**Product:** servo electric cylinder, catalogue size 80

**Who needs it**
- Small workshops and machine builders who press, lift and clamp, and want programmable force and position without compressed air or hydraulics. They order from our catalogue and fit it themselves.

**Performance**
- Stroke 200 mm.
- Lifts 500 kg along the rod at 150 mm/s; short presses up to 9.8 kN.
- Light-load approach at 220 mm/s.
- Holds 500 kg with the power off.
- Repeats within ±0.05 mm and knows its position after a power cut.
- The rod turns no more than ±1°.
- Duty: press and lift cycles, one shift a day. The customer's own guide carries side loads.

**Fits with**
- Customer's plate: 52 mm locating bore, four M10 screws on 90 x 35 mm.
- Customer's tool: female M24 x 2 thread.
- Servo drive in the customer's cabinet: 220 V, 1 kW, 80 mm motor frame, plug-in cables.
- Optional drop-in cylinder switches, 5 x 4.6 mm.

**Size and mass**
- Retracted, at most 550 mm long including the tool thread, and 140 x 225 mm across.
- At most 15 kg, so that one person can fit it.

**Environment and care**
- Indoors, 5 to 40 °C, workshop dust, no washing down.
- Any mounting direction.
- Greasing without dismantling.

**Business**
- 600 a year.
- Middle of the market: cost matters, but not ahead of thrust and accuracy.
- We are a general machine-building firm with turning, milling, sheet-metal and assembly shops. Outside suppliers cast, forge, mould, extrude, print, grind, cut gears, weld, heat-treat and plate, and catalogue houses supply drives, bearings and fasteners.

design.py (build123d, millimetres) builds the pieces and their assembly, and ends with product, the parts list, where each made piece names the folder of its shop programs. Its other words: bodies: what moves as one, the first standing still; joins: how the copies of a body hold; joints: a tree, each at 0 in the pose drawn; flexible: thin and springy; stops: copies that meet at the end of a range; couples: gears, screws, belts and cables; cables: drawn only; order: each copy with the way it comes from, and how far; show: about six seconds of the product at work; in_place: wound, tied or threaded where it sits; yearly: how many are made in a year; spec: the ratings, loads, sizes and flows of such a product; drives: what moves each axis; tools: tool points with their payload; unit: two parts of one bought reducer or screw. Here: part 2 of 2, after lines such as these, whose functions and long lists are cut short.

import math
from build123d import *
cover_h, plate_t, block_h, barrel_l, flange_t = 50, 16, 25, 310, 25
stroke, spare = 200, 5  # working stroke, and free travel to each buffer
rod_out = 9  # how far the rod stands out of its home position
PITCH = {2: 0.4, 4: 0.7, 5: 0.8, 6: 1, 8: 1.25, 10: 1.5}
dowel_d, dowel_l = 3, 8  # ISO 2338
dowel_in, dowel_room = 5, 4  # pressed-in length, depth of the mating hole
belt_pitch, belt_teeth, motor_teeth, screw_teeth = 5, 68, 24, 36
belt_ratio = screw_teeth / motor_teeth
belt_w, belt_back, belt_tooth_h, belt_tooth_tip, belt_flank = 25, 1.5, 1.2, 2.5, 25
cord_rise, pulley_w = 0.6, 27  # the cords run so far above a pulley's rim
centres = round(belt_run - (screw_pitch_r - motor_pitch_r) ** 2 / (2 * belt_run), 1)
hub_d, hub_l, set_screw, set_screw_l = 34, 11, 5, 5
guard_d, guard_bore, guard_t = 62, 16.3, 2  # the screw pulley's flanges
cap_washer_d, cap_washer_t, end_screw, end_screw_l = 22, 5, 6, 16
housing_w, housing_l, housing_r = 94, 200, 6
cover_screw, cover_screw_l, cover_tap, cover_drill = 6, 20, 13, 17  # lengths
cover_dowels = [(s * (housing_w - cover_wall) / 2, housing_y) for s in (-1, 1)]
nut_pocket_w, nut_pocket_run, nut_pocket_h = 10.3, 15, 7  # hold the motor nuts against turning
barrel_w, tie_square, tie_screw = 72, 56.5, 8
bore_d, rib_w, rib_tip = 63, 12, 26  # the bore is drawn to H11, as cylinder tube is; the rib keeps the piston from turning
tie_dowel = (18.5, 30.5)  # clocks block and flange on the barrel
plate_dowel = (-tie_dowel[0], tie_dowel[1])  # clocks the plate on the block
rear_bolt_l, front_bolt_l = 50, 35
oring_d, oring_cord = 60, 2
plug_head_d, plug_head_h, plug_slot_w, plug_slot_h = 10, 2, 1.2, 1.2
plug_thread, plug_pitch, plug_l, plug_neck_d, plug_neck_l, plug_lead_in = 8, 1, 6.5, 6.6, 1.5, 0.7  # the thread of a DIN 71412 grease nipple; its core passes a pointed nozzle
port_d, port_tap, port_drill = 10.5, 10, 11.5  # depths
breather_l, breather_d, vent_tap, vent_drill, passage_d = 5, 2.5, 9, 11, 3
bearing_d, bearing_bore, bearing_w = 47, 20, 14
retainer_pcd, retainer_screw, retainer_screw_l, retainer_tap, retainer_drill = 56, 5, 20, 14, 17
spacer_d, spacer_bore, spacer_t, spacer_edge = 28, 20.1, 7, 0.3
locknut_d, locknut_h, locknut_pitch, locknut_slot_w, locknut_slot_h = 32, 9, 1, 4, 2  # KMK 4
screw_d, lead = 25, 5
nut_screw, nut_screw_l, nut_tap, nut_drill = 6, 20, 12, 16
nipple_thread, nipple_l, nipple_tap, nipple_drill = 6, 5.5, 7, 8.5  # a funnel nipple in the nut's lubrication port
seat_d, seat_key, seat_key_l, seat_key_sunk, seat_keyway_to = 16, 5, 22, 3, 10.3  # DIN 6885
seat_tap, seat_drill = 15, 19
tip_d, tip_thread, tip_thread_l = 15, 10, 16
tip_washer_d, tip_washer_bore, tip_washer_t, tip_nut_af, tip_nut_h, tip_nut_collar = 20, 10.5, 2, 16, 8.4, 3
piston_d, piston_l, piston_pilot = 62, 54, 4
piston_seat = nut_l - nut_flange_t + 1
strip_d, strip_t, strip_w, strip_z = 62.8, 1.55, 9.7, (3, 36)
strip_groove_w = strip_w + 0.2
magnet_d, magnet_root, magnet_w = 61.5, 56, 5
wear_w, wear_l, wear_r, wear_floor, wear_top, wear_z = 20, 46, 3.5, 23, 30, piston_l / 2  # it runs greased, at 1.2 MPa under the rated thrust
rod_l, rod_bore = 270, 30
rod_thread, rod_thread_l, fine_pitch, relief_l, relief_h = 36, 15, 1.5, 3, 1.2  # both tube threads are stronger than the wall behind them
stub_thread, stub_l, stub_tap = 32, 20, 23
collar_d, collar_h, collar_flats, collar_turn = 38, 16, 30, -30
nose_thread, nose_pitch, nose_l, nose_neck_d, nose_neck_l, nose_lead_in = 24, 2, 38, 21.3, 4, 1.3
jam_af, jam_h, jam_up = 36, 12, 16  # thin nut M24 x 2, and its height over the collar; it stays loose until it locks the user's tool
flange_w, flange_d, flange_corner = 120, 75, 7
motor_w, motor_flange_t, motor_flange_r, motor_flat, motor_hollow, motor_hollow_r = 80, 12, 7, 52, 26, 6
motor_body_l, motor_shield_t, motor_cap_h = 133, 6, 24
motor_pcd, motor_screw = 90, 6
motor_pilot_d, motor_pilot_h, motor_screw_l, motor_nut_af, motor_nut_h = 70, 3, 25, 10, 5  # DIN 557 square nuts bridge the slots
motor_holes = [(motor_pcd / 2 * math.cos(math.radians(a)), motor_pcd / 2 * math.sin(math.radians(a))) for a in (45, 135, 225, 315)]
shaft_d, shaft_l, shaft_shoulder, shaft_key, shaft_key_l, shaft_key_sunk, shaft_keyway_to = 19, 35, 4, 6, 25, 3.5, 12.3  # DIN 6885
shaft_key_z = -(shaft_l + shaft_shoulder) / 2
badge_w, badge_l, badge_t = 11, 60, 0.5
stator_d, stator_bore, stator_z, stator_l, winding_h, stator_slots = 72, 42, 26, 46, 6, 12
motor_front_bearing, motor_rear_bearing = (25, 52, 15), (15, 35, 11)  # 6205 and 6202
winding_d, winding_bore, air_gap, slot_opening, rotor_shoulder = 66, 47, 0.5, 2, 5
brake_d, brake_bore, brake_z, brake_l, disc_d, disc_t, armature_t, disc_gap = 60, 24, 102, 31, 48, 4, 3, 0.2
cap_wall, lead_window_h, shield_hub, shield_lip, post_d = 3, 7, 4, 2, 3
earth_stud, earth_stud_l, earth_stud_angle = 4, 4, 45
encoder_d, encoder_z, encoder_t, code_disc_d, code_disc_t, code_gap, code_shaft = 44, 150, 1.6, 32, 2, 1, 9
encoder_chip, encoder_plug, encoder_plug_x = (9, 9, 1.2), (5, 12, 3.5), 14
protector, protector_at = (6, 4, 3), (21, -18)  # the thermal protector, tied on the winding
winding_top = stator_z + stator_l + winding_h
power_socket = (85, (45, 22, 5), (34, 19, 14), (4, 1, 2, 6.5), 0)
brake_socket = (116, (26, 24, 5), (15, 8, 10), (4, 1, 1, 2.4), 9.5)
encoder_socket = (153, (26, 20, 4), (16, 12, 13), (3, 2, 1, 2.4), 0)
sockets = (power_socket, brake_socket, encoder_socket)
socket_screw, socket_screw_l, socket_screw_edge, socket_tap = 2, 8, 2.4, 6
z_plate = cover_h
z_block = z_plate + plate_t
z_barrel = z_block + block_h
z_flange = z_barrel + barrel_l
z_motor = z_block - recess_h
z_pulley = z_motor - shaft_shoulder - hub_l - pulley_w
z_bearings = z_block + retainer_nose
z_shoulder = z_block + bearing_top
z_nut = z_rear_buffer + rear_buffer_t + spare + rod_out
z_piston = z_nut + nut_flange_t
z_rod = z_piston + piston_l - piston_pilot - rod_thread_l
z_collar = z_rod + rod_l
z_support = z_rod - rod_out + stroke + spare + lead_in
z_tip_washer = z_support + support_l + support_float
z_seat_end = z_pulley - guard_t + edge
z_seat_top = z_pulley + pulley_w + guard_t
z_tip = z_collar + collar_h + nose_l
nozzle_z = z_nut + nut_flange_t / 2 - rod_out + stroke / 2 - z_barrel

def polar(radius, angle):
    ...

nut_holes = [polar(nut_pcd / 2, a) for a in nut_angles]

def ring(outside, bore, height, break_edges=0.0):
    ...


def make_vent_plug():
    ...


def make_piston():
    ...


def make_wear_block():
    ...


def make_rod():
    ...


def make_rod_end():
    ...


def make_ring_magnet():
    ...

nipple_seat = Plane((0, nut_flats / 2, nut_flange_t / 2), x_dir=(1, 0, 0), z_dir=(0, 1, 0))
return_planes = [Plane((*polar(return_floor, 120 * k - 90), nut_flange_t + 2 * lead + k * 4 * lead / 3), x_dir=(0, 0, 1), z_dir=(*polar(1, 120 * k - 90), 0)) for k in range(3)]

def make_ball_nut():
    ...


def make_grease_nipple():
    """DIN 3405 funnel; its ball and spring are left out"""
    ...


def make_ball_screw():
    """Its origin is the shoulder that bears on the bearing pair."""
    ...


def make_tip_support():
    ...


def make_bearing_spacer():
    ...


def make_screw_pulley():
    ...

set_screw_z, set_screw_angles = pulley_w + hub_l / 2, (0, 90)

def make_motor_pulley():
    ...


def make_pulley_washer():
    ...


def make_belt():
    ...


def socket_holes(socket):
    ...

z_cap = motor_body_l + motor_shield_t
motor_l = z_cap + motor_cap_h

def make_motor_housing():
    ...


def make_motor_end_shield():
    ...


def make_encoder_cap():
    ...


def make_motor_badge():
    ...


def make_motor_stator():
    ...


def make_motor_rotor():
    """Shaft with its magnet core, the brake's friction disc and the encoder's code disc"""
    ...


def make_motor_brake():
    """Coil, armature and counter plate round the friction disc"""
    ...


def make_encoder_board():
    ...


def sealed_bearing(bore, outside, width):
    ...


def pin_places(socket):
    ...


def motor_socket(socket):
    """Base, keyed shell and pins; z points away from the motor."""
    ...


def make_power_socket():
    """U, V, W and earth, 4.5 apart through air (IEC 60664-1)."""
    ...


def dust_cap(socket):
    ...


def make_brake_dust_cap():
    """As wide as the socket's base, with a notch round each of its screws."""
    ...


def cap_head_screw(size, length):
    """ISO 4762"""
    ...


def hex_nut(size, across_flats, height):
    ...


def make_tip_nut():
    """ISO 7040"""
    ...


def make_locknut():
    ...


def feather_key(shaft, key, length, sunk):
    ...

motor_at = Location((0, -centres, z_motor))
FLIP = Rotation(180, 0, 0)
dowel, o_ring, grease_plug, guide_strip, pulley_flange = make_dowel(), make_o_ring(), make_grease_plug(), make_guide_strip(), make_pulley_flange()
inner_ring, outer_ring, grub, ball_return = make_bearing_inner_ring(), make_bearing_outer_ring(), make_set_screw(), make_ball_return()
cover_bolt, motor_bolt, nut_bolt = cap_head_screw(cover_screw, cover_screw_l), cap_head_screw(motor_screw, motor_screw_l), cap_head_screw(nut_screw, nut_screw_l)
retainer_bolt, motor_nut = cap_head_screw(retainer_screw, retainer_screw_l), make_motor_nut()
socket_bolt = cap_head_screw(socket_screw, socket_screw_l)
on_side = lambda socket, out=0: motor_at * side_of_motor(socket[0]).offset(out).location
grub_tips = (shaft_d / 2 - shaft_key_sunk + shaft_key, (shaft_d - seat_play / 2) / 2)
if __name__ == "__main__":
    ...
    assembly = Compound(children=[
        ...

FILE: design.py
        *[Location((x, y, cover_h - dowel_in)) * dowel for x, y in cover_dowels],  # Dowel
        Location((*plate_dowel, z_block + dowel_in - dowel_l)) * dowel,  # Dowel-3
        *[Location((*tie_dowel, z)) * dowel for z in (z_barrel - dowel_in, z_flange + dowel_in - dowel_l)],  # Dowel
        Location((0, plug_head_h - flange_d / 2, z_flange + flange_t / 2), (90, 0, 30)) * grease_plug,  # Grease plug-1
        Location((0, barrel_w / 2 - plug_head_h, z_barrel + nozzle_z), (-90, 0, 0)) * grease_plug,  # Grease plug-2
        Location((barrel_w / 2 - plug_head_h, 0, z_block + block_h / 2), (0, 90, 0)) * make_vent_plug(),  # Vent plug-1
        Location((0, 0, z_shoulder)) * make_ball_screw(),  # Ball screw-1
        Location((0, 0, z_bearings - spacer_t)) * make_bearing_spacer(),  # Bearing spacer-1
        Location((0, 0, z_bearings - spacer_t - locknut_h)) * make_locknut(),  # Locknut-1
        Location((0, 0, z_pulley + pulley_w)) * pulley_flange,  # Pulley flange-1
        Location((0, 0, z_pulley - guard_t)) * pulley_flange,  # Pulley flange-2
        Location((0, 0, z_pulley)) * make_screw_pulley(),  # Screw pulley-1
        Location((0, 0, z_pulley + pulley_w / 2)) * feather_key(seat_d, seat_key, seat_key_l, seat_key_sunk),  # Screw key-1
        Location((0, 0, z_pulley - guard_t - cap_washer_t)) * make_pulley_washer(),  # Pulley washer-1
        Location((0, 0, z_pulley - guard_t - cap_washer_t)) * FLIP * cap_head_screw(end_screw, end_screw_l),  # Pulley screw-1
        Location((0, 0, z_support)) * make_tip_support(),  # Tip support-1
        Location((0, 0, z_tip_washer)) * ring(tip_washer_d, tip_washer_bore, tip_washer_t),  # Tip washer-1
        Location((0, 0, z_tip_washer + tip_washer_t)) * make_tip_nut(),  # Tip nut-1
        Location((0, 0, z_nut)) * make_ball_nut(),  # Ball nut-1
        *[Location((0, 0, z_nut)) * plane.location * ball_return for plane in return_planes],  # Ball return
        Location((0, 0, z_nut)) * nipple_seat.location * make_grease_nipple(),  # Grease nipple-1
        *[Location((x, y, z_nut)) * FLIP * nut_bolt for x, y in nut_holes],  # Nut screw
        Location((0, 0, z_piston)) * make_piston(),  # Piston-1
        *[Location((0, 0, z_piston + z + (strip_groove_w - strip_w) / 2)) * guide_strip for z in strip_z],  # Guide strip
        Location((0, 0, z_piston + wear_z - magnet_w / 2 + 0.1)) * make_ring_magnet(),  # Ring magnet-1
        Location((0, wear_floor, z_piston + wear_z), (-90, 0, 0)) * make_wear_block(),  # Wear block-1
        Location((0, 0, z_rod)) * make_rod(),  # Rod-1
        Location((0, 0, z_collar), (0, 0, collar_turn)) * make_rod_end(),  # Rod end-1
        Location((0, 0, z_collar + collar_h + jam_up), (0, 0, 30)) * hex_nut(nose_thread, jam_af, jam_h),  # Jam nut-1
        Location((0, 0, z_pulley + (pulley_w - belt_w) / 2)) * make_belt(),  # Belt-1
        Location((0, -centres, z_pulley)) * make_motor_pulley(),  # Motor pulley-1
        motor_at * Pos(0, 0, shaft_key_z) * feather_key(shaft_d, shaft_key, shaft_key_l, shaft_key_sunk),  # Motor key-1
        *[Location((0, -centres, z_pulley + set_screw_z), (0, 0, a)) * Location((tip + set_screw_l, 0, 0), (0, 90, 0)) * grub for a, tip in zip(set_screw_angles, grub_tips)],  # Set screw
        *[motor_at * Pos(x, y, motor_flange_t) * motor_bolt for x, y in motor_holes],  # Motor screw
        *[Location((x, y - centres, z_plate + nut_pocket_h - motor_nut_h)) * motor_nut for x, y in motor_holes],  # Motor nut
        motor_at * make_motor_housing(),  # Motor housing-1
        motor_at * make_motor_rotor(),  # Motor rotor-1
        motor_at * Pos(0, 0, stator_z) * make_motor_stator(),  # Motor stator-1
        motor_at * Pos(0, 0, motor_pilot_h) * sealed_bearing(*motor_front_bearing),  # Motor front bearing-1
        motor_at * Pos(0, 0, motor_body_l) * sealed_bearing(*motor_rear_bearing),  # Motor rear bearing-1
        motor_at * Pos(0, 0, brake_z) * make_motor_brake(),  # Motor brake-1
        motor_at * Pos(0, 0, motor_body_l) * make_motor_end_shield(),  # Motor end shield-1
        motor_at * Pos(0, 0, encoder_z) * make_encoder_board(),  # Encoder board-1
        motor_at * Pos(0, 0, z_cap) * make_encoder_cap(),  # Encoder cap-1
        motor_at * Pos(0, (motor_w - badge_l) / 2 - 1, motor_l) * make_motor_badge(),  # Motor name strip-1
        on_side(power_socket) * make_power_socket(),  # Power socket-1
        on_side(brake_socket) * motor_socket(brake_socket),  # Brake socket-1
        on_side(encoder_socket) * motor_socket(encoder_socket),  # Encoder socket-1
        *[on_side(socket, socket[1][2]) * Pos(x, y) * socket_bolt for socket in sockets for x, y in socket_holes(socket)],  # Socket screw
        on_side(power_socket, power_socket[2][2]) * dust_cap(power_socket),  # Power dust cap-1
        on_side(brake_socket, brake_socket[2][2]) * make_brake_dust_cap(),  # Brake dust cap-1
        on_side(encoder_socket, encoder_socket[2][2]) * dust_cap(encoder_socket),  # Encoder dust cap-1
    ])


def made(folder, material, finish, **more):
    return {"folder": folder, "material": material, "finish": finish, **more}


def thread(male, d, pitch, z0, z1):
    return {"male": male, "d": d, "pitch": pitch, "from": [0, 0, z0], "to": [0, 0, z1]}


def port_thread(at, out, depth):
    return {"male": False, "d": plug_thread, "pitch": plug_pitch, "from": list(Vector(at) - Vector(out) * plug_head_h), "to": list(Vector(at) - Vector(out) * depth)}


def socket_threads(z, *fitted):
    return [{"male": False, "d": socket_screw, "pitch": PITCH[socket_screw], "from": [motor_w / 2, y, socket[0] + up - z], "to": [motor_w / 2 - socket_tap, y, socket[0] + up - z]}
            for socket in fitted for y, up in socket_holes(socket)]


def copies(name, count):
    return [f"{name}-{k + 1}" for k in range(count)]


def in_motor(x, y, z):
    return [x, y - centres, z + z_motor]


def motor_lead(d, colour, socket, pin, *stations):
    """From the back of a socket's pin, through (place, direction) stations in the motor."""
    start = (motor_w / 2 + socket[1][2], pin[0], socket[0] + pin[1]), INWARD
    return {"d": d, "finish": f"{colour} plastic", "through": [["frame", in_motor(*at), way] for at, way in (start, *stations)]}


ALU, ANODISED, BLACK = "aluminium 6061-T6", "aluminium", "#222325 paint"
MOTOR = "AC servo motor, 80 frame, 220 V 1 kW, 3.18 N m at 3000 rpm, 5000 rpm at most, with thermal protector, 24 V 4 N m brake and 23-bit multi-turn absolute encoder"
SCREW = "ground ball screw 25 x 5, C5, for 3000 rpm, with preloaded DIN 69051 B nut and machined ends"
BEARING = "angular-contact ball bearing 7204 B, 20 x 47 x 14, matched for pairs"
MOTOR_PARTS = {  # finish, material, grams
    "Motor housing": (BLACK, "aluminium", 730), "Motor stator": ("copper", "steel", 950), "Motor rotor": ("steel", "steel", 780),
    "Motor front bearing": ("steel", "steel", 128), "Motor rear bearing": ("steel", "steel", 45), "Motor brake": ("zinc steel", "steel", 430),
    "Motor end shield": (BLACK, "aluminium", 80), "Encoder board": ("green plastic", "FR4", 8), "Encoder cap": (BLACK, "aluminium", 150),
    "Motor name strip": ("aluminium", "aluminium", 1),
}
SOCKETS = {  # they come fitted to the motor, with their dust caps
    "Power": "keyed power socket with latch catch, 3 poles and leading earth, 250 V AC 20 A", "Brake": "keyed socket, 4 poles, 24 V DC 2 A", "Encoder": "keyed signal socket, 6 poles, 5 V DC 1 A",
}
MOTOR_THREADS = {"Motor housing": socket_threads(0, power_socket, brake_socket), "Encoder cap": socket_threads(z_cap, encoder_socket)}
motor_copies = [f"{name}-1" for name in MOTOR_PARTS]
UP, DOWN, INWARD = [0, 0, 1], [0, 0, -1], [-1, 0, 0]
power_pins, brake_pins, encoder_pins = (pin_places(socket) for socket in sockets)
beside_brake = (brake_d + stator_d) / 4
motor_torque, motor_top_rpm, efficiency, peak_thrust = 3.18, 4500, 0.85, 9800
rated_thrust = round(motor_torque * belt_ratio * 2 * math.pi * efficiency / (lead / 1000))
top_speed = motor_top_rpm / belt_ratio / 60 * lead

product = {
    "name": "Folded servo electric cylinder, size 80, 200 mm stroke",
    "yearly": 600,
    "pieces": {
        "Belt cover": made("belt_cover", ALU, ANODISED),
        "Mounting plate": made("mounting_plate", ALU, ANODISED),
        "Bearing block": made("bearing_block", ALU, ANODISED, threads=[port_thread((barrel_w / 2, 0, block_h / 2), (1, 0, 0), vent_tap)]),
        "Barrel": made("barrel", "aluminium 6063-T6", ANODISED, threads=[port_thread((0, barrel_w / 2, nozzle_z), (0, 1, 0), barrel_w / 2 - rib_tip)]),
        "Front flange": made("front_flange", ALU, ANODISED, threads=[port_thread((0, -flange_d / 2, flange_t / 2), (0, -1, 0), port_tap)]),
        "Rod bush": made("rod_bush", "phosphor bronze", "bronze"),
        "Front buffer": made("front_buffer", "rubber NBR", "black rubber"),
        "Rear buffer": made("rear_buffer", "rubber NBR", "black rubber"),
        "Bearing retainer": made("bearing_retainer", "steel C45", "blackened steel"),
        "Bearing spacer": made("bearing_spacer", "steel C45", "steel"),
        "Grease plug": made("grease_plug", "brass C360", "brass", threads=[thread(True, plug_thread, plug_pitch, -plug_neck_l, -plug_l)]),
        "Pulley flange": made("pulley_flange", "stainless steel 304", "stainless steel"),
        "Pulley washer": made("pulley_washer", "free-cutting steel 11SMnPb30", "blackened steel"),
        "Tip support": made("tip_support", "acetal (POM)", "white plastic"),
        "Wear block": made("wear_block", "acetal (POM)", "white plastic"),
        "Piston": made("piston", ALU, ANODISED, threads=[thread(False, rod_thread, fine_pitch, piston_seat, piston_l - piston_pilot)]),
        "Rod": made("rod", "steel C45", "chrome", threads=[thread(True, rod_thread, fine_pitch, 0, rod_thread_l - relief_l), thread(False, stub_thread, fine_pitch, rod_l, rod_l - stub_tap)]),
        "Rod end": made("rod_end", "steel C45", "nickel", threads=[thread(True, stub_thread, fine_pitch, -stub_l, -relief_l), thread(True, nose_thread, nose_pitch, collar_h + nose_neck_l, collar_h + nose_l)]),
        **{name: {"bought": MOTOR, "finish": finish, "material": material, "grams": grams, "threads": MOTOR_THREADS.get(name, [])} for name, (finish, material, grams) in MOTOR_PARTS.items()},
        **{f"{name} socket": {"bought": kind, "finish": "black plastic", "material": "PBT-GF30 V0", "grams": 7} for name, kind in SOCKETS.items()},
        **{f"{name} dust cap": {"bought": "push-on dust cap", "finish": "black plastic", "material": "TPE", "grams": 1} for name in SOCKETS},
        "Socket screw": {"bought": f"ISO4762 M{socket_screw}x{socket_screw_l}"},
        "Ball screw": {"bought": SCREW, "finish": "steel", "material": "steel", "grams": 1200, "threads": [
            thread(True, bearing_bore, locknut_pitch, z_seat_top - z_shoulder, z_bearings - 1 - z_shoulder),
            thread(True, tip_thread, PITCH[tip_thread], z_tip_washer - z_shoulder, z_tip_washer + tip_thread_l - z_shoulder),
            thread(False, end_screw, PITCH[end_screw], z_seat_end - z_shoulder, z_seat_end + seat_tap - z_shoulder)]},
        "Ball nut": {"bought": SCREW, "finish": "steel", "material": "steel", "grams": 340, "threads": [
            {"male": False, "d": nipple_thread, "pitch": PITCH[nipple_thread], "from": list(nipple_seat.origin), "to": list(nipple_seat.offset(-nipple_tap).origin)}]},
        "Grease nipple": {"bought": f"funnel grease nipple DIN 3405, M{nipple_thread} x 1, flush type with slot", "finish": "zinc steel", "material": "steel", "grams": 1,
                          "threads": [thread(True, nipple_thread, PITCH[nipple_thread], 0, -nipple_l)]},
        "Ball return": {"bought": SCREW, "finish": "white plastic", "material": "acetal (POM)", "grams": 0.5},
        "Bearing outer ring": {"bought": BEARING, "finish": "steel", "material": "steel", "grams": 78},
        "Bearing inner ring": {"bought": BEARING, "finish": "steel", "material": "steel", "grams": 32},
        "Locknut": {"bought": "locknut KMK 4, M20 x 1, with locking insert and grub screws", "finish": "blackened steel", "material": "steel", "grams": 30, "threads": [thread(False, bearing_bore, locknut_pitch, 0, locknut_h)]},
        "Screw pulley": {"bought": f"timing pulley AT5, {screw_teeth} teeth, {pulley_w} wide, no hub, finished bore {seat_d} H7 with keyway and two pin holes", "finish": "blackened steel", "material": "steel", "grams": 455},
        "Motor pulley": {"bought": f"timing pulley AT5, {motor_teeth} teeth, {pulley_w} wide, with hub, finished bore {shaft_d} H7 with keyway and two M{set_screw} holes", "finish": "blackened steel", "material": "steel", "grams": 200,
                         "threads": [{"male": False, "d": set_screw, "pitch": PITCH[set_screw], "from": [*polar(hub_d / 2, a), set_screw_z], "to": [*polar(r, a), set_screw_z]}
                                     for a, r in zip(set_screw_angles, (shaft_keyway_to, shaft_d / 2))]},
        "Belt": {"bought": "toothed belt 25 AT5-340, steel cords", "finish": "black rubber", "material": "TPU", "grams": 29},
        "Guide strip": {"bought": "PTFE-bronze guide strip 9.7 x 1.55, cut to length and curled", "finish": "brown plastic", "material": "PTFE", "grams": 8, "flexible": True},
        "Ring magnet": {"bought": "split ring magnet for a 63 piston, rubber-bonded ferrite", "finish": "dark grey rubber", "material": "rubber", "grams": 8},
        "Rod wiper": {"bought": "rod seal and wiper 40 x 48 x 5 / 6.5, polyurethane", "finish": "dark grey rubber", "material": "TPU", "grams": 3},
        "Lip seal": {"bought": "shaft seal 25 x 35 x 5, NBR", "finish": "black rubber", "material": "rubber NBR", "grams": 4},
        "Vent plug": {"bought": "slotted brass breather plug M8 x 1 with sintered filter", "finish": "brass", "material": "brass", "grams": 2, "threads": [thread(True, plug_thread, plug_pitch, -plug_neck_l, -breather_l)]},
        "O-ring": {"bought": f"ORING {oring_d}x{oring_cord}", "material": "rubber NBR"},
        "Screw key": {"bought": f"feather key DIN 6885 A {seat_key} x {seat_key} x {seat_key_l}", "finish": "steel", "material": "steel", "grams": 4},
        "Motor key": {"bought": f"feather key DIN 6885 A {shaft_key} x {shaft_key} x {shaft_key_l}", "finish": "steel", "material": "steel", "grams": 7},
        "Dowel": {"bought": f"ISO2338 {dowel_d}x{dowel_l}"},
        "Rear bolt": {"bought": f"ISO4762 M{tie_screw}x{rear_bolt_l}"},
        "Front bolt": {"bought": f"ISO4762 M{tie_screw}x{front_bolt_l}", "finish": "stainless steel"},
        "Cover screw": {"bought": f"ISO4762 M{cover_screw}x{cover_screw_l}", "finish": "stainless steel"},
        "Motor screw": {"bought": f"ISO4762 M{motor_screw}x{motor_screw_l}", "finish": "stainless steel"},
        "Motor nut": {"bought": f"square nut DIN 557 M{motor_screw}", "finish": "zinc steel", "material": "steel", "grams": 3, "threads": [thread(False, motor_screw, PITCH[motor_screw], 0, motor_nut_h)]},
        "Nut screw": {"bought": f"ISO4762 M{nut_screw}x{nut_screw_l}"},
        "Retainer screw": {"bought": f"ISO4762 M{retainer_screw}x{retainer_screw_l}"},
        "Pulley screw": {"bought": f"ISO4762 M{end_screw}x{end_screw_l}"},
        "Set screw": {"bought": f"ISO4026 M{set_screw}x{set_screw_l}"},
        "Tip washer": {"bought": f"ISO7089 M{tip_thread}"},
        "Tip nut": {"bought": f"ISO7040 M{tip_thread}"},
        "Jam nut": {"bought": f"ISO4035 M{nose_thread}x{nose_pitch}", "finish": "zinc steel"},  # with this fine pitch it is sold as ISO 8675
    },
    # The tip support floats between screw and rod, and the bearings' balls roll; each is listed with one body
    "bodies": {
        "frame": ["Belt cover-1"],
        "rod": ["Rod-1", "Rod end-1", "Jam nut-1", "Piston-1", "Ball nut-1", "Grease nipple-1", "Wear block-1", "Ring magnet-1", *copies("Ball return", 3), *copies("Guide strip", 2), *copies("Nut screw", 6)],
        "screw": ["Ball screw-1", "Bearing spacer-1", "Locknut-1", "Screw pulley-1", "Screw key-1", "Pulley washer-1", "Pulley screw-1", "Tip support-1", "Tip washer-1", "Tip nut-1",
                  *copies("Bearing inner ring", 2), *copies("Pulley flange", 2)],
        "rotor": ["Motor rotor-1", "Motor pulley-1", "Motor key-1", *copies("Set screw", 2)],
    },
    "joins": [
        ["Rod bush-1", "Front flange-1", "press"], ["Lip seal-1", "Bearing block-1", "press"], ["Wear block-1", "Piston-1", "press"],
        ["Front buffer-1", "Front flange-1", "glue"], ["Rear buffer-1", "Bearing block-1", "glue"],
        ["Dowel-1", "Belt cover-1", "press"], ["Dowel-2", "Belt cover-1", "press"],
        ["Dowel-3", "Bearing block-1", "press"], ["Dowel-4", "Bearing block-1", "press"], ["Dowel-5", "Front flange-1", "press"],
        *[[f"{name} dust cap-1", f"{name} socket-1", "press"] for name in SOCKETS],  # soft caps, pushed on and pulled off by hand
    ],
    "joints": [
        {"name": "rod", "type": "slide", "on": "frame", "moves": "rod", "at": [0, 0, z_flange], "axis": UP, "range": [-rod_out - spare, stroke - rod_out + spare]},
        {"name": "screw", "type": "hinge", "on": "frame", "moves": "screw", "at": [0, 0, z_bearings + bearing_w], "axis": UP},
        {"name": "rotor", "type": "hinge", "on": "frame", "moves": "rotor", "at": in_motor(0, 0, stator_z), "axis": UP},
    ],
    "stops": [
        {"joint": "rod", "at": -rod_out - spare, "between": ["Ball nut-1", "Rear buffer-1"]},
        {"joint": "rod", "at": stroke - rod_out + spare, "between": ["Piston-1", "Front buffer-1"]},
    ],
    "couples": [
        {"follows": "screw", "drive": "rod", "ratio": -360 / lead, "between": ["Ball screw-1", "Ball nut-1"], "unit": True},
        {"follows": "rotor", "drive": "screw", "between": ["Motor pulley-1", "Screw pulley-1"], "belt": "Belt-1"},
    ],
    # Rated thrust holds to 167 mm/s, the motor's 3000 rpm; at the top speed of 250 mm/s the 1 kW gives 3400 N. The drive limits the motor to 6.1 N m, the peak thrust.
    "drives": [{"joint": "rod", "by": ["Motor stator-1", "Motor rotor-1"], "rated": rated_thrust, "peak": peak_thrust, "speed": top_speed, "brake": True}],
    "tools": [{"on": "Rod end-1", "at": [0, 0, z_tip], "payload_kg": 500}],
    # The servo drive stands in a cabinet of its own, so the wiring ends at the motor's three keyed sockets.
    # Power: the drive's inverter, behind the cabinet's breaker and with its own overload trip, 3 x 220 V AC, 6.5 A rated and 12.5 A at the peak thrust; power socket, U V W to the stator, earth to the housing.
    # Brake: the cabinet's 24 V DC, 0.5 A, through the drive's brake relay; brake socket, two leads to the coil.
    # Thermal protector: the drive's motor-temperature input, 24 V DC, 10 mA; brake socket, two leads to the winding.
    # Encoder: the drive's 5 V DC, 0.2 A, and a 3.6 V cell in the encoder cable that keeps the count of turns; encoder socket, supply, serial and battery pairs to the encoder board.
    # Home is taught once, and the drive's travel limits stop the rod at each end of the stroke.
    # Stop button: on the cabinet; the drive first brakes the motor to rest, then the brake drops and the safe-torque-off input opens (stop category 1).
    # Limit switches are an option for the barrel's slots, worked by the piston's magnet and wired to the drive's 24 V overtravel inputs; none is fitted.
    "cables": [
        *[motor_lead(1.8, colour, power_socket, pin, (((winding_d + winding_bore) / 4, pin[0], winding_top), DOWN)) for colour, pin in zip(("red", "white", "blue"), power_pins)],
        motor_lead(1.8, "green", power_socket, power_pins[-1], ((*polar(stator_d / 2 - earth_stud_l, earth_stud_angle), power_socket[0]), [*polar(1, earth_stud_angle + 45), 0])),
        *[motor_lead(1.2, colour, brake_socket, pin, ((brake_d / 2, pin[0], brake_socket[0]), INWARD)) for colour, pin in zip(("brown", "blue"), brake_pins[2:])],
        *[motor_lead(0.9, "white", brake_socket, pin, ((beside_brake, pin[0], brake_socket[0] - lead_window_h), DOWN), ((beside_brake, pin[0], brake_z), DOWN),
                     ((protector_at[0] + side * protector[0] / 4, protector_at[1], winding_top + protector[2]), DOWN)) for side, pin in zip((-1, 1), brake_pins)],
        *[motor_lead(0.9, colour, encoder_socket, pin, ((encoder_plug_x + encoder_plug[0] / 2, pin[0], encoder_z + encoder_t + encoder_plug[2] / 2 + pin[1] / 2), INWARD))
          for colour, pin in zip(("red", "white", "brown", "black", "yellow", "grey"), encoder_pins)],
    ],
    "order": [
        {"put": ["Bearing block-1"]},
        {"put": ["Dowel-3"], "from": DOWN, "travel": 10},
        {"put": ["Dowel-4"], "from": UP, "travel": 25},
        {"put": ["Lip seal-1"], "from": DOWN, "travel": 45},
        {"put": ["Bearing outer ring-2", "Bearing inner ring-2"], "from": DOWN, "travel": 40},
        {"put": ["Bearing outer ring-1", "Bearing inner ring-1"], "from": DOWN, "travel": 25},
        {"put": ["Bearing retainer-1"], "from": DOWN, "travel": 15},
        {"put": copies("Retainer screw", 6), "from": DOWN, "travel": 25},  # crosswise to 2.5 N m
        {"put": ["O-ring-1"], "from": UP, "travel": 20},
        {"put": ["Rear buffer-1"], "from": UP, "travel": 10},
        {"put": ["Vent plug-1"], "from": [1, 0, 0], "travel": 15},
        {"group": "spindle", "steps": [
            {"put": ["Ball screw-1", "Ball nut-1", *copies("Ball return", 3)]},
            {"put": ["Grease nipple-1"], "from": [0, 1, 0], "travel": 15},
            {"put": ["Piston-1"], "from": UP, "travel": 280},
            {"put": copies("Nut screw", 6), "from": DOWN, "travel": 130},
            {"put": ["Wear block-1"], "from": [0, 1, 0], "travel": 15},
            {"put": copies("Guide strip", 2), "in_place": "opened"},  # curled tighter than their grooves, so that they cling
            {"put": ["Ring magnet-1"], "in_place": "opened"}]},
        {"put": ["@spindle"], "from": UP, "travel": 110},
        {"put": ["Bearing spacer-1"], "from": DOWN, "travel": 55},
        {"put": ["Locknut-1"], "from": DOWN, "travel": 50},  # the screw is still bare, and is held in soft jaws
        {"put": ["Tip support-1"], "from": UP, "travel": 35},
        {"put": ["Tip washer-1"], "from": UP, "travel": 20},
        {"put": ["Tip nut-1"], "from": UP, "travel": 20},
        {"put": ["Rod-1"], "from": UP, "travel": 240},
        {"put": ["Rod end-1"], "from": UP, "travel": 30},  # its flats tighten both tube threads, with the piston held by its ways
        {"put": ["Barrel-1"], "from": UP, "travel": 415},  # bore and rib greased; the flared way turns the piston into line
        {"put": ["Grease plug-2"], "from": [0, 1, 0], "travel": 15},
        {"group": "head", "steps": [
            {"put": ["Front flange-1"]},
            {"put": ["Rod bush-1"], "from": DOWN, "travel": 35},
            {"put": ["Dowel-5"], "from": DOWN, "travel": 20},
            {"put": ["Rod wiper-1"], "from": UP, "travel": 15},
            {"put": ["Front buffer-1"], "from": DOWN, "travel": 10},
            {"put": ["O-ring-2"], "from": DOWN, "travel": 15},
            {"put": ["Grease plug-1"], "from": [0, -1, 0], "travel": 15}]},
        {"put": ["@head"], "from": UP, "travel": 115},
        {"put": copies("Front bolt", 4), "from": UP, "travel": 65},
        {"put": ["Mounting plate-1"], "from": DOWN, "travel": 55},
        {"put": copies("Rear bolt", 4), "from": DOWN, "travel": 95},
        {"put": ["Jam nut-1"], "from": UP, "travel": 30},
        {"put": ["Pulley flange-1"], "from": DOWN, "travel": 40},
        {"put": ["Screw key-1"], "from": [1, 0, 0], "travel": 50},
        {"put": ["Screw pulley-1"], "from": DOWN, "travel": 35},
        {"group": "motor", "steps": [
            {"put": motor_copies},  # the motor arrives with its sockets, their screws and caps already on
            {"put": [f"{name} socket-1" for name in SOCKETS], "from": [1, 0, 0], "travel": 10},
            {"put": copies("Socket screw", 6), "from": [1, 0, 0], "travel": 25},
            {"put": [f"{name} dust cap-1" for name in SOCKETS], "from": [1, 0, 0], "travel": 15},
            {"put": ["Motor key-1"], "from": [1, 0, 0], "travel": 40},
            {"put": ["Motor pulley-1"], "from": DOWN, "travel": 40},
            {"put": ["Set screw-1"], "from": [1, 0, 0], "travel": 35},
            {"put": ["Set screw-2"], "from": [0, 1, 0], "travel": 35}]},
        {"put": ["@motor"], "from": UP, "travel": 60},
        {"put": copies("Motor screw", 4), "from": UP, "travel": 185},  # left loose until the belt is tensioned, then tightened with a long extension beside the barrel
        {"put": copies("Motor nut", 4), "from": DOWN, "travel": 40},
        {"put": ["Belt-1"], "from": DOWN, "travel": 35},
        {"put": ["Pulley flange-2"], "from": DOWN, "travel": 10},
        {"put": ["Pulley washer-1"], "from": DOWN, "travel": 10},
        {"put": ["Pulley screw-1"], "from": DOWN, "travel": 25},
        {"group": "cover", "steps": [{"put": ["Belt cover-1"]}, {"put": copies("Dowel", 2), "from": UP, "travel": 10}]},
        {"put": ["@cover"], "from": DOWN, "travel": 50},
        {"put": copies("Cover screw", 4), "from": UP, "travel": 30},
    ],
    "show": [
        {"move": {"rod": stroke - rod_out - 30}, "seconds": 1.5},
        {"move": {"rod": stroke - rod_out}, "seconds": 1.5, "steady": True},
        {"move": {"rod": -rod_out}, "seconds": 2},
        {"move": {"rod": 0}, "seconds": 1},
    ],
    "spec": {"grams": 12000, "size": [flange_w, housing_l, z_tip], "volts": 220, "watts": 1000,
             "mates": [["Rod end-1", f"M{nose_thread}x{nose_pitch}"]],
             "loads": [{"on": "Rod end-1", "newtons": peak_thrust, "way": DOWN, "at": [0, 0, z_tip]}]},
}
